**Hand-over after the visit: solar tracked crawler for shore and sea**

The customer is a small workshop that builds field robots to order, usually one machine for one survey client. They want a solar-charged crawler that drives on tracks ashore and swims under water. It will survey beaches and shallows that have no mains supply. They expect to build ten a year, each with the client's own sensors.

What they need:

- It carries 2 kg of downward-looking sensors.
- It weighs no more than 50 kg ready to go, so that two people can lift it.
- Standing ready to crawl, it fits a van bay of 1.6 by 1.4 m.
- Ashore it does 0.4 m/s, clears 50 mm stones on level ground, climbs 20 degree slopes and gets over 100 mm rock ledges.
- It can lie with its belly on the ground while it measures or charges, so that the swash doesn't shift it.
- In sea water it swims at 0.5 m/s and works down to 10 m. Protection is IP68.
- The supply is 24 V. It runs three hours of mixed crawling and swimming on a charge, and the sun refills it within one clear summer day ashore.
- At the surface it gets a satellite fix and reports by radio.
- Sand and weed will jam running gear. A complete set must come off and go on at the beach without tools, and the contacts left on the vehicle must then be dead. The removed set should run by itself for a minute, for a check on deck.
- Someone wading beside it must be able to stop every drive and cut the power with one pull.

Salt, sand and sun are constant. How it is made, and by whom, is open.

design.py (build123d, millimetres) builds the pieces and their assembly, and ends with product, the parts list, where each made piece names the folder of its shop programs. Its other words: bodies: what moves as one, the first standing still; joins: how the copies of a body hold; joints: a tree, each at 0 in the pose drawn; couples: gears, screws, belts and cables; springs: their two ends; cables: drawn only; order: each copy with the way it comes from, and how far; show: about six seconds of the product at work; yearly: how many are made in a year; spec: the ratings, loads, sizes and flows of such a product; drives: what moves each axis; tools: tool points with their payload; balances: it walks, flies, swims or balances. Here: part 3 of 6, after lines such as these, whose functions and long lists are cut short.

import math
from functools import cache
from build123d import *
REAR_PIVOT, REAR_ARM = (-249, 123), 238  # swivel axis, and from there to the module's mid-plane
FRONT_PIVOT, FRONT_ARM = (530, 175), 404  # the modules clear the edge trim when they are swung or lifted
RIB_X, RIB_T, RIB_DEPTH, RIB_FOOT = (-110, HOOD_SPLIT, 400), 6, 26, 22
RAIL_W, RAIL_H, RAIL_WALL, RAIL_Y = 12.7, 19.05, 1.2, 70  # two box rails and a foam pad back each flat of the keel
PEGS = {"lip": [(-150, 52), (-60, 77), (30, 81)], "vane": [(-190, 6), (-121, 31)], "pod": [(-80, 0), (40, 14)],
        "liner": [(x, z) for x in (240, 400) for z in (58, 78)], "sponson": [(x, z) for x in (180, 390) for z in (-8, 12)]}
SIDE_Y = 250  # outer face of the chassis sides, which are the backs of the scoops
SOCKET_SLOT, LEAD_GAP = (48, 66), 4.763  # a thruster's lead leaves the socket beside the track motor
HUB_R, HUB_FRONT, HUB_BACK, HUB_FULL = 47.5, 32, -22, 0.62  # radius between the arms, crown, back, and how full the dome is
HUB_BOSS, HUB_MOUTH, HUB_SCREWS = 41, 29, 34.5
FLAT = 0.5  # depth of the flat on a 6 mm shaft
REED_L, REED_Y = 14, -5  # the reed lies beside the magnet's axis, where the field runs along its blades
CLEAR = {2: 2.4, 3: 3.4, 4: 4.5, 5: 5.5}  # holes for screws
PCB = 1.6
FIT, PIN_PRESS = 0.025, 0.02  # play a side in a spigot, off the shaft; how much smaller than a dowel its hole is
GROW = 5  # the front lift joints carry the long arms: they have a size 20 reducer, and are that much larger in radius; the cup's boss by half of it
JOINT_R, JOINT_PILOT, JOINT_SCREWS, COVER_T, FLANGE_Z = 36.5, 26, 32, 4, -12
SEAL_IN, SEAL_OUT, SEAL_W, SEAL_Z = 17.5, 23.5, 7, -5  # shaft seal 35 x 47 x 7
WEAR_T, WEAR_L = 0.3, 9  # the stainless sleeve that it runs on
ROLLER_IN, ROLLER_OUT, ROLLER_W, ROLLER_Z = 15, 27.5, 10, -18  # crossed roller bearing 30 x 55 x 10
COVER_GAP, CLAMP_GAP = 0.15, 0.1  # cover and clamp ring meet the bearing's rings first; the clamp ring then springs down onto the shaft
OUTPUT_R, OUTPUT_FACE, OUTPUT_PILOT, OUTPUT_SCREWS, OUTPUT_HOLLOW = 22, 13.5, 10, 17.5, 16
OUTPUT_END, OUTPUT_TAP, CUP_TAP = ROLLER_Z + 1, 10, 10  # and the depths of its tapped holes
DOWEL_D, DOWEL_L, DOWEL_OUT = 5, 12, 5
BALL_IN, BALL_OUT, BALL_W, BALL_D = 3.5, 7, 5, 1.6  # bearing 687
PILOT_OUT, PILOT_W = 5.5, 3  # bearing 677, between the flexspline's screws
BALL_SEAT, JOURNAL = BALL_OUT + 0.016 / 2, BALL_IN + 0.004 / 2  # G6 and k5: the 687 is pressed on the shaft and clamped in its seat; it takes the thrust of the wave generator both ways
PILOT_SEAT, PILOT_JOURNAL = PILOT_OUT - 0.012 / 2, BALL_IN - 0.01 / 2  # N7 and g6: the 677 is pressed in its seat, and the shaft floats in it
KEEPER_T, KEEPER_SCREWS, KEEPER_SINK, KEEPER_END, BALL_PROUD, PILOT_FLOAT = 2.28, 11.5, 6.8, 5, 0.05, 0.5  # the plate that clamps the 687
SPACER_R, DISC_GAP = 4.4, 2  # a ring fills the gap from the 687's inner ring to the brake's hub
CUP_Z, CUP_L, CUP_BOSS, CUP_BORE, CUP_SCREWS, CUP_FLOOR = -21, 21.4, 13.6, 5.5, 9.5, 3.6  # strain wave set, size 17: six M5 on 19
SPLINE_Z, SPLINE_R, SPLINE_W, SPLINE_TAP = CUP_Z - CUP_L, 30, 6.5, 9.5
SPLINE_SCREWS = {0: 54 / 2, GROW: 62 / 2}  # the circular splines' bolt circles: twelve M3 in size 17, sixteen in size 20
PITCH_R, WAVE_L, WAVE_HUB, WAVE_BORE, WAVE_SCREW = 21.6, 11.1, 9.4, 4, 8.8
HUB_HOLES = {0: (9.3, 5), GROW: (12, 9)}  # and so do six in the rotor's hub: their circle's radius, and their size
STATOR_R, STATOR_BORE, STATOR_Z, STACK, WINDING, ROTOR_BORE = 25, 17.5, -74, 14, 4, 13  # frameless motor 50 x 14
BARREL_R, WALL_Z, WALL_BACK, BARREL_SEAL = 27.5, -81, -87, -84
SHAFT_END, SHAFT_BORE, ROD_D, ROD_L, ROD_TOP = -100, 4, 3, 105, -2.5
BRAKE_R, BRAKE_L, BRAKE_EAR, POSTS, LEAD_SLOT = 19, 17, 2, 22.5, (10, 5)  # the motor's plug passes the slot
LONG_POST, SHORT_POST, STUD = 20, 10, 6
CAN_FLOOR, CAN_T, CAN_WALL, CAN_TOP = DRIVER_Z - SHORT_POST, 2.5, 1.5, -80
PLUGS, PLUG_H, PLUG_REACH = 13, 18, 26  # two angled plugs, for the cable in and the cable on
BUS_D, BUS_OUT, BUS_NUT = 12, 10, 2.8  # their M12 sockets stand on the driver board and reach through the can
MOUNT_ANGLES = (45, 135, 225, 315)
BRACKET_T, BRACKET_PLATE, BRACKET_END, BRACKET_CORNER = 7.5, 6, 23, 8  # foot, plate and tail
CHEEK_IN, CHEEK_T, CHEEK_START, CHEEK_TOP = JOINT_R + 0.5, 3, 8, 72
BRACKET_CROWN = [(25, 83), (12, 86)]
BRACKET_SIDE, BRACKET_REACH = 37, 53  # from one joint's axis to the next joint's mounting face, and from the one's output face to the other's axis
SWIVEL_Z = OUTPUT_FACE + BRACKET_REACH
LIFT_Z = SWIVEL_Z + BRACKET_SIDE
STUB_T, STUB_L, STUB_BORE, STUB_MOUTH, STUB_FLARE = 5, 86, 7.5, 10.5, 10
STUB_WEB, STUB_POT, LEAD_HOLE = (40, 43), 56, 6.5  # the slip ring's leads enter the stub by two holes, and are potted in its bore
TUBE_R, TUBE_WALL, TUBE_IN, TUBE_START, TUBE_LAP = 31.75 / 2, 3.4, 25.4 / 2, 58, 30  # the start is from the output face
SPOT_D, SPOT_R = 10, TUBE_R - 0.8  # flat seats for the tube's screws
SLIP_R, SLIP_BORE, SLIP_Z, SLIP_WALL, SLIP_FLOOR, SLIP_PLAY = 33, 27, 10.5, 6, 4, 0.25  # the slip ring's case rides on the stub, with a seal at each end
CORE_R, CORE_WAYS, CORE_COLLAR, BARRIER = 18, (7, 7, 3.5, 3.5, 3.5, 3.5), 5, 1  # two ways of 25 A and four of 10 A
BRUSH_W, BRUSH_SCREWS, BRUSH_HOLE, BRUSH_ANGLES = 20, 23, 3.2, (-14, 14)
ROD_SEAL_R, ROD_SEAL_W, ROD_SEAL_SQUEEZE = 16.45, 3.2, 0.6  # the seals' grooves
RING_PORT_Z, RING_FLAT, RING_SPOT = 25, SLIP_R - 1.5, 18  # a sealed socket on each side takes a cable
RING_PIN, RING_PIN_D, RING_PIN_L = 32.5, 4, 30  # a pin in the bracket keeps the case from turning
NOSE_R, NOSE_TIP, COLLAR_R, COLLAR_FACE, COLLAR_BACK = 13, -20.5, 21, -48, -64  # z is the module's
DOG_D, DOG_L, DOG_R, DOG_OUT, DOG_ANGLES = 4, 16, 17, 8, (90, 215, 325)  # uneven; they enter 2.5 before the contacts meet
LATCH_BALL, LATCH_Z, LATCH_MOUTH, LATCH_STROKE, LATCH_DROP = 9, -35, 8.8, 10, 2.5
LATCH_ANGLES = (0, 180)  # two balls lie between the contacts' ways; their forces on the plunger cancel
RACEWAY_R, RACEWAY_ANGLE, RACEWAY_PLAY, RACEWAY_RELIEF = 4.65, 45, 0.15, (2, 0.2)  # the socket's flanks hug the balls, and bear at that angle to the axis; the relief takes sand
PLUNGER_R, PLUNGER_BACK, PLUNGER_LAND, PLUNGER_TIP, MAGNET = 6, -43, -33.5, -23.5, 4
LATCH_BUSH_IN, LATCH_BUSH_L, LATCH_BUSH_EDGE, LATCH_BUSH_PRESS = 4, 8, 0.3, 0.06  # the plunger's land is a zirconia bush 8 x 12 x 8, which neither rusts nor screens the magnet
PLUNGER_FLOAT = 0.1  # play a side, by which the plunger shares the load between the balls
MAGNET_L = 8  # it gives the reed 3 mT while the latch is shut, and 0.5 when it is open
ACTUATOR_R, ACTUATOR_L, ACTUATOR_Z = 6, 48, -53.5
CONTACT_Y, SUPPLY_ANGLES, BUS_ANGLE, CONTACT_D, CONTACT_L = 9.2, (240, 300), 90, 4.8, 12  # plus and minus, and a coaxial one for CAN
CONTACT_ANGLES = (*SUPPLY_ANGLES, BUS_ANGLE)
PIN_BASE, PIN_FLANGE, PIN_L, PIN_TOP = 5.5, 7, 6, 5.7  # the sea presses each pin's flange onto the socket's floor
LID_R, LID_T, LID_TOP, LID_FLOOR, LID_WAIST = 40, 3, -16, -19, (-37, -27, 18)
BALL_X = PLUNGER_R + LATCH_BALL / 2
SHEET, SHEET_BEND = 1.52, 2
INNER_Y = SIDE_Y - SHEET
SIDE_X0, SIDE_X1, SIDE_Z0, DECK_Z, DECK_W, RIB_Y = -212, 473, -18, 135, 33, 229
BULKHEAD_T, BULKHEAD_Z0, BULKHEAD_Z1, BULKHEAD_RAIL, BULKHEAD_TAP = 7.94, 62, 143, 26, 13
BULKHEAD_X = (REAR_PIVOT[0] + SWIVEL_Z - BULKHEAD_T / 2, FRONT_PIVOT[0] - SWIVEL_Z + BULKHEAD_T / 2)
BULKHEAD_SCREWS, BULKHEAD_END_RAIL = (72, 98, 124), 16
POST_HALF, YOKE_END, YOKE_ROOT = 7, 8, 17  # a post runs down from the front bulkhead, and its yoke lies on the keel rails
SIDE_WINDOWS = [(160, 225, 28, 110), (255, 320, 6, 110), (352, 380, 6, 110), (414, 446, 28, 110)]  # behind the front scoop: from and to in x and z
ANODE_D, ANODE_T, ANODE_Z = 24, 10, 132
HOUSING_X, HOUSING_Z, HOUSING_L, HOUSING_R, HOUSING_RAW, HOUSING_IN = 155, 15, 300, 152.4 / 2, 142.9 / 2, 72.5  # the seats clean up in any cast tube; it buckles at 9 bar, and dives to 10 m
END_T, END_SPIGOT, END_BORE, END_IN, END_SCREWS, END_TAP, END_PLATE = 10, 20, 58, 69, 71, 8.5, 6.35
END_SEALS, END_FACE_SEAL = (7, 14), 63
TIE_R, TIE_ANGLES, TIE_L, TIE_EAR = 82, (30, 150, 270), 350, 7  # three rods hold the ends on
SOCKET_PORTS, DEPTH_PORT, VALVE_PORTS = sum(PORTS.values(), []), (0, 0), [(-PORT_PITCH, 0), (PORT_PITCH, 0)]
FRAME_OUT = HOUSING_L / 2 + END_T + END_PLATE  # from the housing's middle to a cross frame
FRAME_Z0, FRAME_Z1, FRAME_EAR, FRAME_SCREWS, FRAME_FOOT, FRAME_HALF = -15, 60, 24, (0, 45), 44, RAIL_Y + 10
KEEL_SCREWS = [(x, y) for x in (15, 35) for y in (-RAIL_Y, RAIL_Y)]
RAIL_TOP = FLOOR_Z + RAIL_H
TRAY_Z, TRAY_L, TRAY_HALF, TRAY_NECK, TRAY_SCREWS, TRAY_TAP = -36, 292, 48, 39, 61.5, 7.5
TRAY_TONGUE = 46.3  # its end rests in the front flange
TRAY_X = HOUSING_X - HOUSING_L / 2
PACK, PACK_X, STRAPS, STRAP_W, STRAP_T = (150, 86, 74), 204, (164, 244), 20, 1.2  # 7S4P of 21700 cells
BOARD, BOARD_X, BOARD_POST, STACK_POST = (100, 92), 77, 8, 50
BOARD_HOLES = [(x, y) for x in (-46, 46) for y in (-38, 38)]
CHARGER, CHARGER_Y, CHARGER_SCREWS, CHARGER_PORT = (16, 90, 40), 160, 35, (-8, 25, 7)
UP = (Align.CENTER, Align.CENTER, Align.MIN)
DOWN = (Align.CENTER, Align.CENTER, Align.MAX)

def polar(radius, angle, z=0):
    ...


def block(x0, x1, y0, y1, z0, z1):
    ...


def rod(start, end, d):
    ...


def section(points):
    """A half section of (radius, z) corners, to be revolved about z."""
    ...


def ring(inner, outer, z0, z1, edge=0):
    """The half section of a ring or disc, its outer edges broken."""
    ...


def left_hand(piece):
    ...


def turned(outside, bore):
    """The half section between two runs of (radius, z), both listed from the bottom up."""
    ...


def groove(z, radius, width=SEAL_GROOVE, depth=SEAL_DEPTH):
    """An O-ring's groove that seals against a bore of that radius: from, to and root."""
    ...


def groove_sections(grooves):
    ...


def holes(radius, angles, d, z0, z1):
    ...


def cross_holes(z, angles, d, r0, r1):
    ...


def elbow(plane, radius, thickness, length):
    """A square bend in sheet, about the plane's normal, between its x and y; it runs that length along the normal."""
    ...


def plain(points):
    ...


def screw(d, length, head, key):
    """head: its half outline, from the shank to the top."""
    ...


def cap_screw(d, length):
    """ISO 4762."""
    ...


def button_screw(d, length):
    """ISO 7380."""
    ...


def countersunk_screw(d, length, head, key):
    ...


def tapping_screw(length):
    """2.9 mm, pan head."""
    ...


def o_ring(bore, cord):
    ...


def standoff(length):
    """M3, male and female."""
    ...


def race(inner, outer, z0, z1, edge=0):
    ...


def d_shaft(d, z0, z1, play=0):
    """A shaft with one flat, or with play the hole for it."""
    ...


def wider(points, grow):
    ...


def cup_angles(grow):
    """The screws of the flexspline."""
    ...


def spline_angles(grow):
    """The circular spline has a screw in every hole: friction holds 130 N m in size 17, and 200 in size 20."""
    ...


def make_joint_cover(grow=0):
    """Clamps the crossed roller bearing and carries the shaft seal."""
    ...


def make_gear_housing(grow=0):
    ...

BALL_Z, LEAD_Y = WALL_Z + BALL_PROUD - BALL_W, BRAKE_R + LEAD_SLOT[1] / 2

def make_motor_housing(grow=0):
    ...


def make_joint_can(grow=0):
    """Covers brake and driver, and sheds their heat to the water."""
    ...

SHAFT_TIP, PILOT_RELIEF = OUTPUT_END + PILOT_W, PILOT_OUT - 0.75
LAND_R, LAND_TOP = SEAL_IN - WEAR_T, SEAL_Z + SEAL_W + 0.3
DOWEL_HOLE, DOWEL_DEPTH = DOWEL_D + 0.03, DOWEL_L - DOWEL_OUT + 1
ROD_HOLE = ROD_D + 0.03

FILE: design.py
def output_section(grow):
    body = [(ROLLER_IN - 0.5, OUTPUT_END), (ROLLER_IN, OUTPUT_END + 0.5), (ROLLER_IN, ROLLER_Z + ROLLER_W), (LAND_R - 0.3, ROLLER_Z + ROLLER_W), (LAND_R, ROLLER_Z + ROLLER_W + 1),
            (LAND_R, LAND_TOP), (OUTPUT_R, LAND_TOP), (OUTPUT_R, OUTPUT_FACE - 0.3), (OUTPUT_R - 0.3, OUTPUT_FACE)]
    pilot = [(OUTPUT_PILOT - FIT, OUTPUT_FACE), (OUTPUT_PILOT - FIT, OUTPUT_FACE + 2.5), (OUTPUT_PILOT - 0.5, OUTPUT_FACE + 3)]
    bore = [(PILOT_OUT + 0.3, OUTPUT_END), (PILOT_SEAT, OUTPUT_END + 0.3), (PILOT_SEAT, SHAFT_TIP), (PILOT_RELIEF, SHAFT_TIP), (PILOT_RELIEF, SHAFT_TIP + 1), (0, SHAFT_TIP + 1), (0, OUTPUT_FACE + 3)]
    return wider(body, grow) + pilot, bore


def make_output_shaft(grow=0):
    with BuildPart() as output:
        revolve(turned(*output_section(grow)), Axis.Z)
        add(holes(OUTPUT_SCREWS, MOUNT_ANGLES, 5, OUTPUT_FACE - OUTPUT_TAP, OUTPUT_FACE), mode=Mode.SUBTRACT)
        add(holes(CUP_SCREWS + grow / 2, cup_angles(grow), 5, OUTPUT_END, OUTPUT_END + CUP_TAP), mode=Mode.SUBTRACT)
        add(holes(OUTPUT_SCREWS, (0,), DOWEL_D - PIN_PRESS, OUTPUT_FACE - DOWEL_DEPTH, OUTPUT_FACE), mode=Mode.SUBTRACT)
        add([rod((0, 0, OUTPUT_END), (0, 0, ROD_TOP + 1), ROD_HOLE), rod((0, 0, 0), (0, 0, OUTPUT_FACE + 3), OUTPUT_HOLLOW)], mode=Mode.SUBTRACT)
    return output.part


CLAMP_TOP = OUTPUT_END - CLAMP_GAP


def clamp_section(grow):
    hub = [(CUP_BORE - 0.3, CUP_Z - 2.5), (CUP_BORE - FIT, CUP_Z - 2.2), (CUP_BORE - FIT, CUP_Z), (CUP_BOSS, CUP_Z), (CUP_BOSS, CUP_Z + 0.8)]
    rim = [(ROLLER_IN + 3, CUP_Z + 0.8), (ROLLER_IN + 3, ROLLER_Z), (ROLLER_IN - FIT, ROLLER_Z), (ROLLER_IN - FIT, CLAMP_TOP - 0.3), (ROLLER_IN - 0.3, CLAMP_TOP)]
    return wider(hub, grow / 2) + wider(rim, grow), [(WAVE_BORE + 0.3, CUP_Z - 2.5), (WAVE_BORE + 0.3, ROLLER_Z), (PILOT_RELIEF, ROLLER_Z), (PILOT_RELIEF, CLAMP_TOP)]


def make_clamp_ring(grow=0):
    """Holds the bearing's inner ring, and centres the flexspline on the output."""
    with BuildPart() as clamp:
        revolve(turned(*clamp_section(grow)), Axis.Z)
        add(holes(CUP_SCREWS + grow / 2, cup_angles(grow), CLEAR[5], CUP_Z, CLAMP_TOP), mode=Mode.SUBTRACT)
    return clamp.part


WAVE_END, ROTOR_Z = SPLINE_Z - WAVE_L, STATOR_Z - 2
SHAFT_FLATS = [(BALL_IN - FLAT, SHAFT_END, WALL_BACK - DISC_GAP + 0.3), (WAVE_BORE - FLAT, WAVE_END + 0.3, WAVE_END + 6.3)]  # for the brake's hub and the set screw


def shaft_section(grow):
    tail = [(BALL_IN - 0.3, SHAFT_END), (JOURNAL, SHAFT_END + 0.3), (JOURNAL, BALL_Z + BALL_W), (BALL_IN + 0.8, BALL_Z + BALL_W), (BALL_IN + 0.8, ROTOR_Z - 1.5)]
    hub = [(ROTOR_BORE + 1, ROTOR_Z - 1.5), (ROTOR_BORE + 1, ROTOR_Z), (ROTOR_BORE - 0.015, ROTOR_Z), (ROTOR_BORE - 0.015, ROTOR_Z + STACK - 0.5), (ROTOR_BORE - 0.5, ROTOR_Z + STACK)]
    nose = [(6, ROTOR_Z + STACK), (6, WAVE_END), (WAVE_BORE - 0.01, WAVE_END), (WAVE_BORE - 0.01, OUTPUT_END - PILOT_FLOAT), (PILOT_JOURNAL, OUTPUT_END - PILOT_FLOAT), (PILOT_JOURNAL, SHAFT_TIP - 0.3), (BALL_IN - 0.3, SHAFT_TIP)]
    return tail + wider(hub, grow) + nose, [(SHAFT_BORE / 2, SHAFT_END), (SHAFT_BORE / 2, SHAFT_TIP)]


def make_rotor_shaft(grow=0):
    with BuildPart() as shaft:
        revolve(turned(*shaft_section(grow)), Axis.Z)
        add([block(x, x + 2, -5, 5, z0, z1) for x, z0, z1 in SHAFT_FLATS], mode=Mode.SUBTRACT)
        add(holes(HUB_HOLES[grow][0], range(0, 360, 60), HUB_HOLES[grow][1], ROTOR_Z - 1.5, ROTOR_Z + STACK), mode=Mode.SUBTRACT)
    return shaft.part


def make_large_joint_cover():
    return make_joint_cover(GROW)


def make_large_gear_housing():
    return make_gear_housing(GROW)


def make_large_motor_housing():
    return make_motor_housing(GROW)


def make_large_joint_can():
    return make_joint_can(GROW)


def make_large_output_shaft():
    return make_output_shaft(GROW)


def make_large_clamp_ring():
    return make_clamp_ring(GROW)


def make_large_rotor_shaft():
    return make_rotor_shaft(GROW)


def make_encoder_rod():
    """Carries the output's angle back through the rotor to the sensor."""
    return race(0, ROD_D / 2, 0, ROD_L)


def make_encoder_magnet():
    return race(ROD_HOLE / 2, 3, 0, 3)


def make_roller_outer_ring(grow=0):
    p, h, c = 21.3, 2.7, ROLLER_W / 2
    return plain(wider([(p, 0), (ROLLER_OUT - 0.5, 0), (ROLLER_OUT, 0.5), (ROLLER_OUT, ROLLER_W - 0.5), (ROLLER_OUT - 0.5, ROLLER_W), (p, ROLLER_W), (p, c + h), (p + h, c), (p, c - h)], grow))


def make_roller_inner_ring(grow=0):
    p, h, c = 21.05, 2.7, ROLLER_W / 2
    return plain(wider([(ROLLER_IN + 0.5, 0), (p - 0.25, 0), (p - 0.25, c - h), (p, c - h), (p + h, c), (p, c + h), (p - 0.25, c + h), (p - 0.25, ROLLER_W), (ROLLER_IN + 0.5, ROLLER_W),
                        (ROLLER_IN, ROLLER_W - 0.5), (ROLLER_IN, 0.5)], grow))


BALL_PITCH = (BALL_IN + BALL_OUT) / 2


def make_ball_outer_ring():
    """With its raceway, by which the balls take the shaft's thrust."""
    with BuildPart() as outer:
        revolve(ring(BALL_PITCH + 0.45, BALL_OUT, 0, BALL_W, 0.15), Axis.Z)
        with Locations((0, 0, BALL_W / 2)):
            Torus(BALL_PITCH, BALL_D / 2 + 0.03, mode=Mode.SUBTRACT)
    return outer.part


def make_ball_inner_ring():
    land = BALL_PITCH - 0.65
    with BuildPart() as inner:
        revolve(section([(BALL_IN + 0.15, 0), (land, 0), (land, BALL_W), (BALL_IN + 0.15, BALL_W), (BALL_IN, BALL_W - 0.15), (BALL_IN, 0.15)]), Axis.Z)
        with Locations((0, 0, BALL_W / 2)):
            Torus(BALL_PITCH, BALL_D / 2)
    return inner.part


def make_pilot_outer_ring():
    return race(BALL_IN + 0.8, PILOT_OUT, 0, PILOT_W, 0.15)


def make_pilot_inner_ring():
    return race(BALL_IN, BALL_IN + 0.7, 0, PILOT_W)


def make_dowel():
    return race(0, DOWEL_D / 2, 0, DOWEL_L, 0.5)


def make_bearing_plate():
    """Bears on the 687's outer ring."""
    with BuildPart() as plate:
        with BuildSketch():
            with Locations((-KEEPER_SCREWS, 0), (KEEPER_SCREWS, 0)):
                Circle(KEEPER_END)
            Rectangle(2 * KEEPER_SCREWS, 2 * KEEPER_END)
            Circle(BALL_OUT + 2.5)
            Circle(BALL_OUT - 1.2, mode=Mode.SUBTRACT)
        extrude(amount=KEEPER_T)
        with Locations((-KEEPER_SCREWS, 0, KEEPER_T), (KEEPER_SCREWS, 0, KEEPER_T)):
            CounterSinkHole(CLEAR[3] / 2, KEEPER_SINK / 2, counter_sink_angle=90)
    return plate.part


def make_plate_screw():
    return countersunk_screw(3, 6, 6.7, 2)


def make_bearing_spacer():
    return race(BALL_IN + 0.03, SPACER_R, WALL_BACK - DISC_GAP, BALL_Z)


def make_shaft_seal(grow=0):
    """Two lips; the sprung one faces the water."""
    r, w = SEAL_IN, SEAL_W
    return plain(wider([(r + 1.5, 0), (SEAL_OUT - 0.4, 0), (SEAL_OUT, 0.7), (SEAL_OUT, w - 0.7), (SEAL_OUT - 0.4, w), (SEAL_OUT - 1.6, w), (SEAL_OUT - 1.6, 2), (r + 2.1, 2), (r + 2.6, 5), (r + 2.1, w - 0.4),
                        (r + 1.6, w - 0.4), (r, 5.2), (r, 4.8), (r + 1.3, 1.6), (r, 0.7), (r, 0.3)], grow))


def make_wear_sleeve(grow=0):
    bore = LAND_R - PIN_PRESS / 2
    return plain(wider([(bore, -WEAR_L), (bore + 0.1, -WEAR_L), (SEAL_IN, 1 - WEAR_L), (SEAL_IN, 0), (bore, 0)], grow))


def make_circular_spline(grow=0):
    """The three parts of the reducer have z = 0 on the circular spline's seat, and the motor toward +z."""
    with BuildPart() as spline:
        revolve(ring(PITCH_R + 0.03 + grow, SPLINE_R + grow, 0, SPLINE_W, 0.6), Axis.Z)
        with PolarLocations(SPLINE_SCREWS[grow], len(spline_angles(grow))):
            Hole(1.75)
    return spline.part


def make_flexspline(grow=0):
    r, t, low, bore, boss = PITCH_R - 0.16 + grow, 0.52, -CUP_L, CUP_BORE + grow / 2, CUP_BOSS + grow / 2
    with BuildPart() as cup:
        revolve(section([(bore, low), (boss, low), (boss, low + t / 2), (r - 4 * t, low + t / 2), (r - t / 2, low + 4 * t), (r - t / 2, -t), (r, 0), (r, SPLINE_W), (r - 1.5 * t, SPLINE_W),
                         (r - 1.5 * t, low + 4.5 * t), (r - 4.5 * t, low + 1.5 * t), (boss, low + 1.5 * t), (boss, low + CUP_FLOOR), (bore, low + CUP_FLOOR)]), Axis.Z)
        with PolarLocations(CUP_SCREWS + grow / 2, len(cup_angles(grow))):
            Hole(CLEAR[5] / 2)
    return cup.part


def make_wave_generator(grow=0):
    top = SPLINE_W - 0.3
    bearing = wider([(20.5, 0), (20.5, top), (18.9, top), (18.9, top - 1.5), (16.5, top - 1.5), (16.5, top)], grow)
    with BuildPart() as plug:
        revolve(section([(WAVE_BORE, 0), *bearing, (WAVE_HUB, top), (WAVE_HUB, WAVE_L), (WAVE_BORE + 0.3, WAVE_L), (WAVE_BORE, WAVE_L - 0.3)]), Axis.Z)
        add(cross_holes(WAVE_SCREW, (0, 270), 3, 3, 10), mode=Mode.SUBTRACT)
    return plug.part


def make_joint_stator(grow=0):
    """The stack with its potted end windings."""
    inner, outer = STATOR_BORE + 1.3, STATOR_R - 1.6
    end = [(inner, 0), (inner, WINDING - 1.2), (inner + 1.2, WINDING), (outer - 1.2, WINDING), (outer, WINDING - 1.2), (outer, 0)]
    return plain(wider([(STATOR_BORE, 0), *[(r, -z) for r, z in end], (STATOR_R - 0.15, 0), (STATOR_R, 0.15), (STATOR_R, STACK), *[(r, STACK + z) for r, z in end[::-1]], (STATOR_BORE, STACK)], grow))


def make_joint_rotor(grow=0):
    return plain(wider([(ROTOR_BORE + 0.3, -2), (STATOR_BORE - 0.6, -2), (STATOR_BORE - 0.6, STACK + 2), (ROTOR_BORE, STACK + 2), (ROTOR_BORE, -1.7)], grow))


def make_brake(grow=0):
    """Friction plate, armature and coil, with two ears."""
    r = BRAKE_R + grow
    with BuildPart() as brake:
        revolve(section([(6.3, 0), (r, 0), (r, BRAKE_L - 0.5), (r - 0.5, BRAKE_L), (6.3, BRAKE_L), (6.3, 5.1), (r - 3.5, 5.1), (r - 3.5, 1.9), (6.3, 1.9)]), Axis.Z)
        with BuildSketch():
            SlotCenterToCenter(2 * (POSTS + grow), 7.5)
            Circle(r - 1, mode=Mode.SUBTRACT)
            with PolarLocations(POSTS + grow, 2):
                Circle(1.6, mode=Mode.SUBTRACT)
        extrude(amount=BRAKE_EAR)
    return brake.part


def make_brake_disc(grow=0):
    r = BRAKE_R - 4 + grow
    with BuildPart() as disc:
        revolve(section([(0, DISC_GAP), (r, DISC_GAP), (r, 5), (6, 5), (6, 11), (0, 11)]), Axis.Z)
        add(d_shaft(2 * BALL_IN, 0, BRAKE_L, 0.04), mode=Mode.SUBTRACT)
    return disc.part


def make_driver_board(grow=0):
    """Servo drive with the brake's output, and the absolute sensor on its front. The shoulders of its two bus sockets seal on the can's floor."""
    with BuildPart() as board:
        Cylinder(BARREL_R - 1 + grow, PCB, align=UP)
        with PolarLocations(POSTS + grow, 2):
            Hole(1.6)
        with Locations((0, 0, PCB)):
            Box(5, 5, 1, align=UP)
            with GridLocations(0, 2 * (LEAD_Y + grow), 1, 2):
                Box(9, 4, 2.5, align=UP)  # sockets of motor and brake
        with GridLocations(0, 2 * PLUGS, 1, 2):
            Cylinder(BUS_D / 2 + 1.5, SHORT_POST, align=DOWN)
            Cylinder(BUS_D / 2, SHORT_POST + CAN_T + BUS_OUT, align=DOWN)
        with GridLocations(24, 7, 2, 3):
            Box(6, 5, 1, align=DOWN)
    return board.part


def make_bus_nut():
    with BuildPart() as nut:
        with BuildSketch():
            RegularPolygon(7.5, 6, major_radius=False)
            Circle(BUS_D / 2, mode=Mode.SUBTRACT)
        extrude(amount=BUS_NUT)
    return nut.part


def make_joint_connector():
    """Angled plug with its coupling ring; z = 0 is the can's end, and the cable leaves toward +y."""
    mouth = BUS_NUT + 0.7
    with BuildPart() as connector:
        revolve(section([(0, BUS_OUT), (BUS_D / 2, BUS_OUT), (BUS_D / 2, mouth), (7.5, mouth), (7.5, BUS_OUT + 1.5), (7, BUS_OUT + 1.5), (7, PLUG_H + 5.5), (6, PLUG_H + 6.5), (0, PLUG_H + 6.5)]), Axis.Z)
        add(rod((0, 0, PLUG_H), (0, PLUG_REACH, PLUG_H), 11))
    return connector.part


def panel_socket(length):
    """Its M12 thread goes that far into the wall, and an O-ring seals under its hexagon."""
    with BuildPart() as socket:
        revolve(ring(0, BUS_D / 2, -length, BUS_OUT), Axis.Z)
        with BuildSketch():
            RegularPolygon(7.5, 6, major_radius=False)
        extrude(amount=BUS_NUT)
    return socket.part


def make_cover_seal(grow=0):
    return o_ring(52 + 2 * grow, 1.5)


def make_sleeve_seal(grow=0):
    return o_ring(65 + 2 * grow, 1.5)


def make_long_standoff():
    return standoff(LONG_POST)


def make_short_standoff():
    return standoff(SHORT_POST)


def make_cover_screw():
    return countersunk_screw(3, 10, 6.7, 2)


def make_spline_screw():
    return cap_screw(3, 12)


def make_set_screw():
    return screw(3, 5, [(1.5, 0)], 1.5)


def make_sleeve_screw():
    return button_screw(3, 8)


def make_mount_screw():
    return button_screw(4, 20)


def make_output_screw():
    return cap_screw(5, 14)


# ================================================================ Knuckle, arm and latch
CHEEK_OUT, BRACKET_BACK = CHEEK_IN + CHEEK_T, BRACKET_SIDE + BRACKET_PLATE
BRACKET_TAIL = 135  # where the foot's round tail begins


def make_bracket():
    """Goes on one joint's output, at z = 0, and carries the next joint square to it, between two cheeks."""
    crown, top = [(CHEEK_OUT, 0), (CHEEK_OUT, CHEEK_TOP), *BRACKET_CROWN], BRACKET_CROWN[-1][1]
    with BuildPart() as bracket:
        with BuildSketch(Plane.XZ):
            Polygon((-BRACKET_END, 0), (BRACKET_BACK, 0), (BRACKET_BACK, top), (BRACKET_SIDE, top), (BRACKET_SIDE, CHEEK_TOP), (CHEEK_START, BRACKET_CORNER + BRACKET_T),
                    (CHEEK_START, BRACKET_T), (-BRACKET_END, BRACKET_T), align=None)
        extrude(amount=CHEEK_OUT, both=True)
        with BuildSketch():
            with BuildLine():
                Polyline(polar(BRACKET_END, BRACKET_TAIL), (CHEEK_START, CHEEK_OUT), (BRACKET_BACK, CHEEK_OUT), (BRACKET_BACK, -CHEEK_OUT), (CHEEK_START, -CHEEK_OUT), polar(BRACKET_END, -BRACKET_TAIL))
                ThreePointArc(polar(BRACKET_END, -BRACKET_TAIL), (-BRACKET_END, 0), polar(BRACKET_END, BRACKET_TAIL))
            make_face()
            Circle(OUTPUT_PILOT + 0.1, mode=Mode.SUBTRACT)
            with PolarLocations(OUTPUT_SCREWS, 4, 45):
                Circle(CLEAR[5] / 2, mode=Mode.SUBTRACT)
            with Locations((OUTPUT_SCREWS, 0)):
                Circle(DOWEL_HOLE / 2, mode=Mode.SUBTRACT)
        extrude(amount=top, mode=Mode.INTERSECT)
        with BuildSketch(Plane.YZ):
            Polygon(*crown, *[(-y, z) for y, z in crown[::-1]], align=None)
        extrude(amount=BRACKET_BACK, both=True, mode=Mode.INTERSECT)
        with BuildSketch(Plane.YZ.offset(BRACKET_SIDE)):
            with Locations((0, BRACKET_T)):
                RectangleRounded(2 * CHEEK_IN, 2 * top, BRACKET_CORNER, align=(Align.CENTER, Align.MIN))
        extrude(amount=-BRACKET_SIDE, mode=Mode.SUBTRACT)
        with BuildSketch(Plane((BRACKET_SIDE, 0, BRACKET_REACH), x_dir=(0, 1, 0), z_dir=(1, 0, 0))):
            Circle(JOINT_PILOT + 0.1)
            with PolarLocations(JOINT_SCREWS, 4, 45):
                Circle(CLEAR[4] / 2)
            with Locations((0, -RING_PIN)):
                Circle((RING_PIN_D - PIN_PRESS) / 2)
        extrude(amount=BRACKET_PLATE, mode=Mode.SUBTRACT)
    return bracket.part


STUB_OUTSIDE = [(OUTPUT_R - 0.3, 0), (OUTPUT_R, 0.3), (OUTPUT_R, STUB_T), (TUBE_IN - FIT, STUB_T), (TUBE_IN - FIT, STUB_L - 2), (TUBE_IN - 0.7, STUB_L)]
STUB_INSIDE = [(OUTPUT_PILOT + 0.4, 0), (OUTPUT_PILOT, 0.4), (OUTPUT_PILOT, 3.5), (STUB_BORE, 3.5), (STUB_BORE, STUB_WEB[0]), (0, STUB_WEB[0]),
               (0, STUB_WEB[1]), (STUB_BORE, STUB_WEB[1]), (STUB_BORE, STUB_L - STUB_FLARE), (STUB_MOUTH, STUB_L)]
STUB_SCREW = TUBE_START + TUBE_LAP / 2
CORE_Z = SLIP_Z + SLIP_WALL + SLIP_PLAY
COLLAR_Z = CORE_Z + sum(CORE_WAYS) + BARRIER
CORE_END, CORE_SCREW = COLLAR_Z + CORE_COLLAR, COLLAR_Z + CORE_COLLAR / 2
LEAD_Z = CORE_END - LEAD_HOLE / 2


def make_arm_stub():
    with BuildPart() as stub:
        revolve(turned(STUB_OUTSIDE, STUB_INSIDE), Axis.Z)
        add(holes(OUTPUT_SCREWS, MOUNT_ANGLES, CLEAR[5], 0, STUB_T) + holes(OUTPUT_SCREWS, (0,), DOWEL_HOLE, 0, STUB_T), mode=Mode.SUBTRACT)
        add(cross_holes(STUB_SCREW, (0, 180), 5, 0, TUBE_R) + cross_holes(LEAD_Z, (90, 270), LEAD_HOLE, 0, TUBE_R), mode=Mode.SUBTRACT)
    return stub.part


def make_stub_potting():
    """The leads' jackets end in it, so it seals each core."""
    with BuildPart() as resin:
        revolve(ring(0, STUB_BORE - FIT, STUB_WEB[1], STUB_POT), Axis.Z)
        add(rod((0, -TUBE_IN, LEAD_Z), (0, TUBE_IN, LEAD_Z), LEAD_HOLE - 2 * FIT) & Solid.make_cylinder(TUBE_IN - FIT, STUB_L))
    return resin.part


def tube_length(arm):
    return arm + COLLAR_BACK - (BRACKET_SIDE + OUTPUT_FACE + TUBE_START)


TUBE_SEAT = [(TUBE_IN + 0.5, 0), (TUBE_IN, 0.5), (TUBE_IN, TUBE_LAP + 1), (TUBE_R - TUBE_WALL, TUBE_LAP + 1)]


def arm_tube(arm):
    with BuildPart() as tube:
        revolve(turned([(TUBE_R, 0), (TUBE_R, tube_length(arm))], TUBE_SEAT + [(r, tube_length(arm) - z) for r, z in TUBE_SEAT[::-1]]), Axis.Z)
        for z in (TUBE_LAP / 2, tube_length(arm) - TUBE_LAP / 2):
            add(cross_holes(z, (0, 180), 5.1, 0, TUBE_R + 1) + cross_holes(z, (0, 180), SPOT_D, SPOT_R, TUBE_R + 1), mode=Mode.SUBTRACT)
    return tube.part


def make_rear_arm():
    return arm_tube(REAR_ARM)


def make_front_arm():
    return arm_tube(FRONT_ARM)


SLIP_RIDE, SLIP_BACK, SLIP_RIM, SLIP_END = TUBE_IN + 0.05, SLIP_Z + SLIP_WALL - SLIP_FLOOR, COLLAR_Z + 0.75, CORE_END + SLIP_PLAY + SLIP_WALL
SLIP_NECK, SLIP_STEP, SLIP_BARB = SLIP_R - 2, SLIP_RIM - 9, 0.4  # the lid snaps over the case's neck
CASE_OUTSIDE = [(CORE_R + 0.5, SLIP_Z), (CORE_R + 1, SLIP_Z + 0.5), (CORE_R + 1, SLIP_BACK), (SLIP_R - 0.5, SLIP_BACK), (SLIP_R, SLIP_BACK + 0.5), (SLIP_R, SLIP_STEP), (SLIP_NECK + SLIP_BARB, SLIP_STEP),
                (SLIP_NECK + SLIP_BARB, SLIP_STEP + 2.5), (SLIP_NECK, SLIP_STEP + 3.7), (SLIP_NECK, SLIP_RIM - 0.6), (SLIP_NECK - 0.6, SLIP_RIM)]
CASE_BORE = [(SLIP_RIDE + 0.4, SLIP_Z), (SLIP_RIDE, SLIP_Z + 0.4), (SLIP_RIDE, SLIP_Z + SLIP_WALL), (SLIP_BORE, SLIP_Z + SLIP_WALL), (SLIP_BORE, SLIP_RIM - 0.5), (SLIP_BORE + 0.5, SLIP_RIM)]
CASE_GROOVES = [(SLIP_STEP, SLIP_STEP + 2, SLIP_NECK), groove(SLIP_RIM - 3, SLIP_NECK + 0.05)]
CAP_SKIRT = [(SLIP_R, SLIP_STEP + 0.1), (SLIP_R, SLIP_RIM + 0.5), (SLIP_R - 3, SLIP_RIM + 3.5), (CORE_R + 4, SLIP_RIM + 3.5), (CORE_R + 4, SLIP_END - 1), (CORE_R + 3, SLIP_END)]
CAP_BORE = [(SLIP_NECK + 0.6, SLIP_STEP + 0.1), (SLIP_NECK + 0.05, SLIP_STEP + 1.1), (SLIP_NECK + 0.05, SLIP_RIM), (CORE_R + 0.5, SLIP_RIM), (CORE_R + 0.5, SLIP_END - SLIP_WALL),
            (SLIP_RIDE + 0.4, SLIP_END - SLIP_WALL), (SLIP_RIDE, SLIP_END - SLIP_WALL + 0.4), (SLIP_RIDE, SLIP_END)]
CAP_CATCH = (SLIP_STEP + 1.9, SLIP_STEP + 3.9, SLIP_NECK + SLIP_BARB + 0.1)
ROD_SEALS = [(z - ROD_SEAL_W / 2, z + ROD_SEAL_W / 2, ROD_SEAL_R) for z in (SLIP_Z + SLIP_WALL / 2, SLIP_END - SLIP_WALL / 2)]
PIN_TIP = BRACKET_PLATE - OUTPUT_FACE - 5.5 + RING_PIN_L


def make_slip_ring_case():
    """All pieces of the slip ring have z = 0 on the turn joint's output face."""
    with BuildPart() as case:
        revolve(turned(CASE_OUTSIDE, CASE_BORE), Axis.Z)
        revolve([*groove_sections(CASE_GROOVES), ring(1, ROD_SEAL_R, *ROD_SEALS[0][:2])], Axis.Z, mode=Mode.SUBTRACT)
        add(cross_holes(RING_PORT_Z, (90, 270), BUS_D, 0, SLIP_R) + cross_holes(RING_PORT_Z, (90, 270), RING_SPOT, RING_FLAT, SLIP_R + 1), mode=Mode.SUBTRACT)
        add(holes(BRUSH_SCREWS, BRUSH_ANGLES, BRUSH_HOLE, SLIP_BACK, SLIP_Z + SLIP_WALL), mode=Mode.SUBTRACT)
        with BuildSketch(Plane.XY.offset(SLIP_BACK)):
            SlotCenterPoint((RING_PIN + 2, 0), (RING_PIN, 0), LEAD_GAP)
        extrude(amount=PIN_TIP + 1 - SLIP_BACK, mode=Mode.SUBTRACT)
    return case.part


def make_slip_ring_lid():
    with BuildPart() as lid:
        revolve(turned(CAP_SKIRT, CAP_BORE), Axis.Z)
        revolve([ring(1, root, z0, z1) for z0, z1, root in (CAP_CATCH, ROD_SEALS[1])], Axis.Z, mode=Mode.SUBTRACT)
    return lid.part


def make_slip_ring_core():
    """Six rings between barriers; its leads leave the collar by two notches."""
    starts = [CORE_Z + sum(CORE_WAYS[:k]) for k in range(len(CORE_WAYS))]
    with BuildPart() as core:
        revolve(ring(TUBE_IN, CORE_R, CORE_Z, CORE_END), Axis.Z)
        revolve(groove_sections([(z + BARRIER, z + way, CORE_R - 0.6) for z, way in zip(starts, CORE_WAYS)]), Axis.Z, mode=Mode.SUBTRACT)
        add(block(-LEAD_HOLE / 2, LEAD_HOLE / 2, 1.5 - CORE_R, CORE_R - 1.5, COLLAR_Z, CORE_END), mode=Mode.SUBTRACT)
        add(cross_holes(CORE_SCREW, (0,), 3, 0, CORE_R), mode=Mode.SUBTRACT)
    return core.part


def make_slip_ring_brushes():
    floor, middles = SLIP_Z + SLIP_WALL, [CORE_Z + sum(CORE_WAYS[:k]) + (way + BARRIER) / 2 for k, way in enumerate(CORE_WAYS)]
    with BuildPart() as brushes:
        revolve(ring(CORE_R + 1, SLIP_BORE - 0.1, floor, COLLAR_Z), Axis.Z)
        add(block(0, SLIP_R, -BRUSH_W / 2, BRUSH_W / 2, floor, COLLAR_Z), mode=Mode.INTERSECT)
        add([block(CORE_R - 0.6, CORE_R + 2, -2, 2, z - (way - 2) / 2, z + (way - 2) / 2) for z, way in zip(middles, CORE_WAYS)])
        add(holes(BRUSH_SCREWS, BRUSH_ANGLES, 3, floor, floor + 6), mode=Mode.SUBTRACT)
    return brushes.part


def make_rotary_seal():
    """As it is before the groove squeezes it."""
    return race(TUBE_IN - FIT, ROD_SEAL_R + ROD_SEAL_SQUEEZE, 0.3, ROD_SEAL_W - 0.3, 0.8)


def make_ring_seal():
    return o_ring(59, 1.5)


def make_ring_socket():
    return panel_socket(6)


def make_ring_pin():
    return race(0, RING_PIN_D / 2, 0, RING_PIN_L, 0.4)


SPIGOT_END = COLLAR_BACK - TUBE_LAP
SPIGOT_OUTSIDE = [(TUBE_IN - 0.5, SPIGOT_END), (TUBE_IN - FIT, SPIGOT_END + 1), (TUBE_IN - FIT, COLLAR_BACK), (TUBE_R, COLLAR_BACK), (COLLAR_R, COLLAR_BACK + 5), (COLLAR_R, COLLAR_FACE - 0.3),
                  (COLLAR_R - 0.3, COLLAR_FACE), (NOSE_R - 0.05, COLLAR_FACE), (NOSE_R - 0.05, NOSE_TIP - 3), (NOSE_R - 0.55, NOSE_TIP)]
SPIGOT_BORE = [(ACTUATOR_R + 0.015, SPIGOT_END), (ACTUATOR_R + 0.015, ACTUATOR_Z), (PLUNGER_R + PLUNGER_FLOAT, ACTUATOR_Z), (PLUNGER_R + PLUNGER_FLOAT, NOSE_TIP)]

BALL_HOLE, BALL_LIP = LATCH_BALL + 0.1, BALL_X + 1.25


def make_spigot():
    """The balls go in through the bore. Each bears on its pocket's wall, and a lip keeps it from falling out."""
    with BuildPart() as spigot:
        revolve(turned(SPIGOT_OUTSIDE, SPIGOT_BORE), Axis.Z)
        add(holes(CONTACT_Y, CONTACT_ANGLES, CONTACT_D, SPIGOT_END, NOSE_TIP) + holes(DOG_R, DOG_ANGLES, DOG_D - PIN_PRESS, COLLAR_FACE + DOG_OUT - DOG_L - 1, COLLAR_FACE), mode=Mode.SUBTRACT)
        add(cross_holes(COLLAR_BACK - TUBE_LAP / 2, (0, 180), 5, 0, TUBE_R), mode=Mode.SUBTRACT)
        add(cross_holes(LATCH_Z, LATCH_ANGLES, BALL_HOLE, 0, BALL_LIP), mode=Mode.SUBTRACT)
        add(cross_holes(LATCH_Z, LATCH_ANGLES, LATCH_MOUTH, 0, TUBE_R), mode=Mode.SUBTRACT)
    return spigot.part


PLUNGER_STEM, PLUNGER_SHOULDER, PLUNGER_NECK = LATCH_BUSH_IN + LATCH_BUSH_PRESS / 2, PLUNGER_R - LATCH_BUSH_EDGE, PLUNGER_R - LATCH_DROP
PLUNGER_OUTSIDE = [(PLUNGER_STEM - 0.4, PLUNGER_BACK), (PLUNGER_STEM, PLUNGER_BACK + 1), (PLUNGER_STEM, PLUNGER_LAND), (PLUNGER_SHOULDER, PLUNGER_LAND), (PLUNGER_SHOULDER, PLUNGER_LAND + 0.3),
                   (PLUNGER_NECK, PLUNGER_LAND + 4.5), (PLUNGER_NECK, PLUNGER_TIP - 0.4), (PLUNGER_NECK - 0.4, PLUNGER_TIP)]
PLUNGER_TAP, MAGNET_HOLE, MAGNET_DRILL, MAGNET_SEAT = 9, MAGNET - 0.07, MAGNET - 0.2, PLUNGER_TIP - MAGNET_L - 0.3


def make_plunger():
    """The magnet pressed into its tip switches the module's own pack off while the latch is shut."""
    seat = [(MAGNET_HOLE / 2, PLUNGER_TIP), (MAGNET_HOLE / 2, MAGNET_SEAT), (MAGNET_DRILL / 2, MAGNET_SEAT), (MAGNET_DRILL / 2, MAGNET_SEAT - 0.5), (0, MAGNET_SEAT - 0.5)]
    return plain(PLUNGER_OUTSIDE + seat + [(0, PLUNGER_BACK + PLUNGER_TAP), (1.5, PLUNGER_BACK + PLUNGER_TAP), (1.5, PLUNGER_BACK)])


def make_plunger_bush():
    """The balls bear on it while the latch is shut; as it opens, they drag it against the plunger's shoulder."""
    inner, outer, length, edge = LATCH_BUSH_IN, PLUNGER_R, LATCH_BUSH_L, LATCH_BUSH_EDGE
    return plain([(inner + edge, 0), (outer - edge, 0), (outer, edge), (outer, length - edge), (outer - edge, length), (inner + edge, length), (inner, length - edge), (inner, edge)])


def make_plunger_magnet():
    return race(0, MAGNET / 2, 0, MAGNET_L, 0.2)


def make_pack_switch():
    with BuildPart() as switch:
        Box(3, REED_L, 3, align=UP)
    return switch.part


def make_latch_actuator():
    return plain([(0, -ACTUATOR_L), (ACTUATOR_R, -ACTUATOR_L), (ACTUATOR_R, 0), (2.55, 0), (2.55, -LATCH_STROKE - 10), (0, -LATCH_STROKE - 10)])


def make_latch_rod():
    out = PLUNGER_BACK - ACTUATOR_Z
    return plain([(0, -10), (2.5, -10), (2.5, out), (1.5, out), (1.5, out + 5), (0, out + 5)])


def make_latch_ball():
    with BuildPart() as ball:
        Sphere(LATCH_BALL / 2)
    return ball.part


def make_drive_dog():
    return race(0, DOG_D / 2, 0, DOG_L, 0.4)


def make_contact_socket():
    return plain([(0, -CONTACT_L), (CONTACT_D / 2 - FIT, -CONTACT_L), (CONTACT_D / 2 - FIT, 0), (1.3, 0), (1.3, -8), (0, -8)])


def make_contact_pin():
    return plain([(0, -1 - PIN_L), (0.8, -1 - PIN_L), (1.25, -PIN_L), (1.25, -1), (PIN_FLANGE / 2, -1), (PIN_FLANGE / 2, 0), (PIN_BASE / 2 - FIT, 0), (PIN_BASE / 2 - FIT, PIN_TOP), (0, PIN_TOP)])


LID_OUTSIDE = [(COLLAR_R - 0.3, COLLAR_FACE), (COLLAR_R, COLLAR_FACE + 0.3), (COLLAR_R, HUB_BACK - LID_T), (LID_R - 0.5, HUB_BACK - LID_T), (LID_R, HUB_BACK - LID_T + 0.5), (LID_R, HUB_BACK),
               (HUB_MOUTH - 0.15, HUB_BACK), (HUB_MOUTH - 0.15, LID_TOP - 0.5), (HUB_MOUTH - 0.6, LID_TOP)]
LID_BORE = [(NOSE_R + 0.8, COLLAR_FACE), (NOSE_R, COLLAR_FACE + 1.5), (NOSE_R, LID_FLOOR), (0, LID_FLOOR), (0, LID_TOP)]
LID_GROOVES = [groove(-18.8, HUB_MOUTH, 2.65, 1.5)]
RACEWAY_SLACK = RACEWAY_R - LATCH_BALL / 2
RACEWAY_X = BALL_X - RACEWAY_SLACK * math.sin(math.radians(RACEWAY_ANGLE))  # the centres of the flanks' arcs: their radius, and how far each lies off the groove's middle
RACEWAY_OFF = RACEWAY_PLAY - RACEWAY_SLACK * math.cos(math.radians(RACEWAY_ANGLE))
LATCH_GROOVE = (LATCH_Z - RACEWAY_RELIEF[0] / 2, LATCH_Z + RACEWAY_RELIEF[0] / 2, BALL_X + LATCH_BALL / 2 + RACEWAY_RELIEF[1])
DOG_HOLE = DOG_D + 0.1


def make_hub_socket():
    """Closes the hub, and takes the arm's spigot."""
    with BuildPart() as socket:
        revolve(turned(LID_OUTSIDE, LID_BORE), Axis.Z)
        revolve([*groove_sections([*LID_GROOVES, LID_WAIST]), ring(1, LATCH_GROOVE[2], *LATCH_GROOVE[:2])], Axis.Z, mode=Mode.SUBTRACT)
        with BuildSketch(Plane.XZ):
            with Locations((RACEWAY_X, LATCH_Z)):
                SlotCenterToCenter(2 * RACEWAY_OFF, 2 * RACEWAY_R, rotation=90)
        revolve(axis=Axis.Z, mode=Mode.SUBTRACT)
        add(holes(HUB_SCREWS, range(0, 360, 60), CLEAR[4], HUB_BACK - LID_T, HUB_BACK) + holes(DOG_R, DOG_ANGLES, DOG_HOLE, COLLAR_FACE, COLLAR_FACE + DOG_OUT + 1)
            + holes(CONTACT_Y, CONTACT_ANGLES, PIN_BASE, LID_FLOOR, LID_TOP), mode=Mode.SUBTRACT)
    return socket.part


def make_hub_seal():
    return o_ring(54, 2)


def make_hub_insert():
    return race(2, 2.5, -6, 0)


def make_hub_screw():
    return button_screw(4, 8)


def make_stub_screw():
    return cap_screw(5, 12)


def make_tube_screw():
    return button_screw(5, 8)


def make_cross_screw():
    return tapping_screw(9.5)


def make_board_screw():
    return tapping_screw(6.5)


# ================================================================ Chassis and pressure housing
FRAME_X = (HOUSING_X - FRAME_OUT - FRAME_EAR + 9, HOUSING_X + FRAME_OUT + FRAME_EAR - 9)  # the cross frames' screws
DECK_X0, DECK_X1 = RIB_X[0] - 30, RIB_X[2] + 20
SIDE_HOLES, SIDE_NUTS = [(x, z) for x in BULKHEAD_X for z in BULKHEAD_SCREWS], [(x, z) for x in FRAME_X for z in FRAME_SCREWS]
CLINCH_HOLE = 5.4  # M4 self-clinching nut
PEG_HOLES = [spot for spots in PEGS.values() for spot in spots]


@cache
def make_right_side_plate():
    """The back of both scoops; its top flange carries hood and foam."""
    top, corner, step = DECK_Z - SHEET - SHEET_BEND, FRONT_PIVOT[0] - SWIVEL_Z - 2, BULKHEAD_Z0 + 1
    with BuildPart() as plate:
        with BuildSketch(Plane.XZ.offset(INNER_Y)):
            Polygon((SIDE_X0, SIDE_Z0), (corner, SIDE_Z0), (corner, step), (SIDE_X1, step), (SIDE_X1, top), (SIDE_X0 + 30, top), (SIDE_X0, top - 30), align=None)
            with Locations(*SIDE_HOLES):
                Circle(CLEAR[4] / 2, mode=Mode.SUBTRACT)
            with Locations(*SIDE_NUTS):
                Circle(CLINCH_HOLE / 2, mode=Mode.SUBTRACT)
            with Locations(*PEG_HOLES):
                Circle(CLEAR[3] / 2, mode=Mode.SUBTRACT)
            with Locations((DECK_X0 - 1.5, top), (DECK_X1 + 1.5, top)):
                Rectangle(3, 4, mode=Mode.SUBTRACT)  # bend reliefs
            for x0, x1, z0, z1 in SIDE_WINDOWS:
                with Locations(((x0 + x1) / 2, (z0 + z1) / 2)):
                    RectangleRounded(x1 - x0, z1 - z0, 12, mode=Mode.SUBTRACT)
        extrude(amount=SHEET)
        add(elbow(Plane((DECK_X1, SHEET_BEND - INNER_Y, top), x_dir=(0, -1, 0), z_dir=(-1, 0, 0)), SHEET_BEND, SHEET, DECK_X1 - DECK_X0))
        add(block(DECK_X0, DECK_X1, SHEET_BEND - INNER_Y, DECK_W - SIDE_Y, DECK_Z - SHEET, DECK_Z))
        with Locations(*[(x, -RIB_Y, DECK_Z) for x in RIB_X]):
            Hole(CLEAR[3] / 2, SHEET)
    return plate.part


def make_left_side_plate():
    return left_hand(make_right_side_plate())


def bulkhead(pivot, grow, post=False):
    """Carries two lift joints and an anode, and with a post the keel. It lies across x, about x = 0."""
    middle, high = (BULKHEAD_Z0 + BULKHEAD_Z1) / 2, BULKHEAD_Z1 - BULKHEAD_Z0 + 2 * grow
    with BuildPart() as plate:
        with BuildSketch(Plane.YZ):
            with Locations((0, middle)):
                RectangleRounded(2 * INNER_Y, high, 3)
                SlotOverall(2 * (pivot - JOINT_R - grow - 6), high - 2 * BULKHEAD_RAIL, mode=Mode.SUBTRACT)
            if post:
                half = [(RAIL_Y + RAIL_W / 2, RAIL_TOP), (RAIL_Y + RAIL_W / 2, RAIL_TOP + YOKE_END), (RAIL_Y - RAIL_W / 2, RAIL_TOP + YOKE_END), (2 * POST_HALF, RAIL_TOP + YOKE_ROOT),
                        (POST_HALF, RAIL_TOP + YOKE_ROOT + POST_HALF), (POST_HALF, middle - high / 2 - POST_HALF), (2 * POST_HALF, middle - high / 2)]
                Polygon(*half, *[(-y, z) for y, z in half[::-1]], align=None)
            inner, outer = pivot + JOINT_R + grow + 6, INNER_Y - BULKHEAD_TAP - 5
            if outer - inner > BULKHEAD_RAIL:
                with Locations(*[(side * (inner + outer) / 2, middle) for side in (-1, 1)]):
                    RectangleRounded(outer - inner, high - 2 * BULKHEAD_END_RAIL, 12, mode=Mode.SUBTRACT)
            with Locations((-pivot, LIFT_Z), (pivot, LIFT_Z)):
                Circle(JOINT_PILOT + grow + 0.1, mode=Mode.SUBTRACT)
                with PolarLocations(JOINT_SCREWS + grow, 4, 45):
                    Circle(CLEAR[4] / 2, mode=Mode.SUBTRACT)
        extrude(amount=BULKHEAD_T / 2, both=True)
        add([rod((0, side * INNER_Y, z), (0, side * (INNER_Y - BULKHEAD_TAP), z), 4) for side in (-1, 1) for z in BULKHEAD_SCREWS], mode=Mode.SUBTRACT)
        add(rod((-BULKHEAD_T, 0, ANODE_Z), (BULKHEAD_T, 0, ANODE_Z), 4), mode=Mode.SUBTRACT)
        if post:
            add([rod((0, y, RAIL_TOP), (0, y, RAIL_TOP + YOKE_END), 4) for y in (-RAIL_Y, RAIL_Y)], mode=Mode.SUBTRACT)
    return plate.part


def make_rear_bulkhead():
    return bulkhead(REAR_PIVOT[1], 0)


def make_front_bulkhead():
    return bulkhead(FRONT_PIVOT[1], GROW, post=True)


def make_anode():
    return race(CLEAR[4] / 2, ANODE_D / 2, 0, ANODE_T, 1)


def make_anode_screw():
    return button_screw(4, 16)


CHARGER_Z = FRAME_Z1 - 9


def make_cross_frame():
    """Lies on an end plate at x = 0. Its ears go to the sides, its foot lies on the keel rails."""
    reach = SHEET + SHEET_BEND
    edge, low, top = INNER_Y - reach, RAIL_TOP + reach, HOUSING_Z + HOUSING_R + 4
    half = [(FRAME_HALF, low), (FRAME_HALF, low + 8), (edge - 8, FRAME_Z0), (edge, FRAME_Z0), (edge, FRAME_Z1), (HOUSING_R + 6, FRAME_Z1), (44, top)]
    with BuildPart() as frame:
        with BuildSketch(Plane.YZ):
            Polygon(*half, *[(-y, z) for y, z in half[::-1]], align=None)
            with Locations((0, HOUSING_Z)):
                Circle(END_BORE, mode=Mode.SUBTRACT)
                with Locations(*[polar(END_SCREWS, a) for a in range(0, 360, 60)], *[polar(TIE_R, a) for a in TIE_ANGLES]):
                    Circle(CLEAR[4] / 2, mode=Mode.SUBTRACT)
            with BuildSketch(mode=Mode.PRIVATE) as window:
                Polygon((HOUSING_R + 14, -60), (edge - 22, 0), (edge - 22, FRAME_Z1 - 18), (HOUSING_R + 14, FRAME_Z1 - 18), align=None)
                fillet(window.vertices(), 8)
            add([window.sketch.face(), window.sketch.face().rotate(Axis.Y, 180)], mode=Mode.SUBTRACT)
            with Locations((CHARGER_Y - CHARGER_SCREWS, CHARGER_Z), (CHARGER_Y + CHARGER_SCREWS, CHARGER_Z)):
                Circle(CLEAR[4] / 2, mode=Mode.SUBTRACT)
        extrude(amount=SHEET, dir=(1, 0, 0))
        add(elbow(Plane((reach, FRAME_HALF, low), x_dir=(-1, 0, 0), z_dir=(0, -1, 0)), SHEET_BEND, SHEET, 2 * FRAME_HALF))
        add(block(reach, FRAME_FOOT, -FRAME_HALF, FRAME_HALF, RAIL_TOP, RAIL_TOP + SHEET))
        add([rod((x, y, RAIL_TOP), (x, y, low), CLINCH_HOLE) for x, y in KEEL_SCREWS], mode=Mode.SUBTRACT)
        for side in (-1, 1):
            add(elbow(Plane((reach, side * edge, FRAME_Z0 if side < 0 else FRAME_Z1), x_dir=(-1, 0, 0), z_dir=(0, 0, -side)), SHEET_BEND, SHEET, FRAME_Z1 - FRAME_Z0))
            add(block(reach, FRAME_EAR, *sorted((side * INNER_Y, side * (INNER_Y - SHEET))), FRAME_Z0, FRAME_Z1))
            add([rod((FRAME_EAR - 9, side * edge, z), (FRAME_EAR - 9, side * SIDE_Y, z), CLEAR[4]) for z in FRAME_SCREWS], mode=Mode.SUBTRACT)
    return frame.part


HOUSING_SEAT = [(HOUSING_IN + 0.8, 0), (HOUSING_IN, 2), (HOUSING_IN, END_SPIGOT + 1), (HOUSING_RAW, END_SPIGOT + 1)]


def make_pressure_tube():
    with BuildPart() as tube:
        revolve(turned([(HOUSING_R, 0), (HOUSING_R, HOUSING_L)], HOUSING_SEAT + [(r, HOUSING_L - z) for r, z in HOUSING_SEAT[::-1]]), Axis.Z)
    return tube.part


END_OUTSIDE = [(HOUSING_R - 0.5, -END_T), (HOUSING_R, 0.5 - END_T), (HOUSING_R, 0), (HOUSING_IN - 0.15, 0), (HOUSING_IN - 0.15, END_SPIGOT - 2), (HOUSING_IN - 0.9, END_SPIGOT)]
END_INSIDE = [(END_FACE_SEAL + 1.3, -END_T), (END_FACE_SEAL + 1.3, 1.5 - END_T), (END_FACE_SEAL - 1.3, 1.5 - END_T), (END_FACE_SEAL - 1.3, -END_T), (END_BORE, -END_T), (END_BORE, 0), (END_IN, 0), (END_IN, END_SPIGOT)]
END_GROOVES = [groove(z, HOUSING_IN, 2.65, 1.5) for z in END_SEALS]


def make_end_flange():
    """z = 0 lies on the tube's end. Two O-rings seal in the tube and one under the end plate."""
    with BuildPart() as flange:
        revolve(turned(END_OUTSIDE, END_INSIDE), Axis.Z)
        revolve(groove_sections(END_GROOVES), Axis.Z, mode=Mode.SUBTRACT)
        add(holes(END_SCREWS, range(0, 360, 60), 4, -END_T, END_TAP - END_T) + holes(TRAY_SCREWS, (0, 180), 3, -TRAY_TAP, 0), mode=Mode.SUBTRACT)
    return flange.part


def end_plate(ports):
    """With three ears for the tie rods."""
    with BuildPart() as plate:
        with BuildSketch() as outline:
            Circle(HOUSING_R)
            with Locations(*[polar(TIE_R, a) for a in TIE_ANGLES]):
                Circle(TIE_EAR)
            fillet([corner for corner in outline.vertices() if abs(Vector(corner).length - HOUSING_R) < 0.01 and abs(corner.Y) > 1], TIE_EAR)
        extrude(amount=END_PLATE)
        add(holes(END_SCREWS, range(0, 360, 60), CLEAR[4], 0, END_PLATE) + holes(TIE_R, TIE_ANGLES, CLEAR[4], 0, END_PLATE), mode=Mode.SUBTRACT)
        add([rod((x, y, 0), (x, y, END_PLATE), 12) for x, y in ports], mode=Mode.SUBTRACT)
    return plate.part


def make_rear_end_plate():
    return end_plate([*SOCKET_PORTS, DEPTH_PORT])


def make_front_end_plate():
    return end_plate(VALVE_PORTS)


def make_tie_rod():
    return race(0, 2, -TIE_L, 0, 0.45)


def make_tie_nut():
    with BuildPart() as nut:
        with BuildSketch():
            RegularPolygon(3.5, 6, major_radius=False)
        extrude(amount=3.2)
        Cylinder(3.3, 5, align=UP)
        Hole(2)
    return nut.part


def make_tray():
    """Hangs on the rear flange at x = 0, and rests in the front one."""
    reach, neck, wide = SHEET + SHEET_BEND, TRAY_NECK, END_SPIGOT + 2
    half = [(reach, neck), (wide, neck), (wide + 6, TRAY_HALF), (HOUSING_L - wide - 6, TRAY_HALF), (HOUSING_L - wide, TRAY_TONGUE), (TRAY_L - 4, TRAY_TONGUE), (TRAY_L, TRAY_TONGUE - 3)]
    horn = [(neck, TRAY_Z + reach), (neck, TRAY_Z + reach + 4), (TRAY_SCREWS - 2, HOUSING_Z - 22), (END_IN - 0.6, HOUSING_Z - 4), (END_IN - 0.6, HOUSING_Z + 5), (END_BORE - 6, HOUSING_Z + 5),
            (END_BORE - 10, HOUSING_Z - 20), (neck - 6, TRAY_Z + reach + 12)]
    with BuildPart() as tray:
        with BuildSketch(Plane.XY.offset(TRAY_Z)):
            Polygon(*[(x, -y) for x, y in half], *half[::-1], align=None)
            with Locations(*[(x - TRAY_X, side * (PACK[1] / 2 + 5)) for x in STRAPS for side in (-1, 1)]):
                Rectangle(STRAP_W + 1, 10, mode=Mode.SUBTRACT)
            with Locations(*[(BOARD_X - TRAY_X + x, y) for x, y in BOARD_HOLES]):
                Circle(2.1, mode=Mode.SUBTRACT)  # M3 self-clinching standoffs
        extrude(amount=SHEET)
        add(elbow(Plane((reach, neck, TRAY_Z + reach), x_dir=(-1, 0, 0), z_dir=(0, -1, 0)), SHEET_BEND, SHEET, 2 * neck))
        with BuildSketch(Plane.YZ):
            Polygon(*horn, *[(-y, z) for y, z in horn[::-1]], align=None)
            with Locations((-TRAY_SCREWS, HOUSING_Z), (TRAY_SCREWS, HOUSING_Z)):
                Circle(1.6, mode=Mode.SUBTRACT)
        extrude(amount=SHEET, dir=(1, 0, 0))
    return tray.part


def make_power_board():
    with BuildPart() as board:
        with BuildSketch():
            RectangleRounded(*BOARD, 3)
            with Locations(*BOARD_HOLES):
                Circle(1.6, mode=Mode.SUBTRACT)
        extrude(amount=PCB)
    return board.part
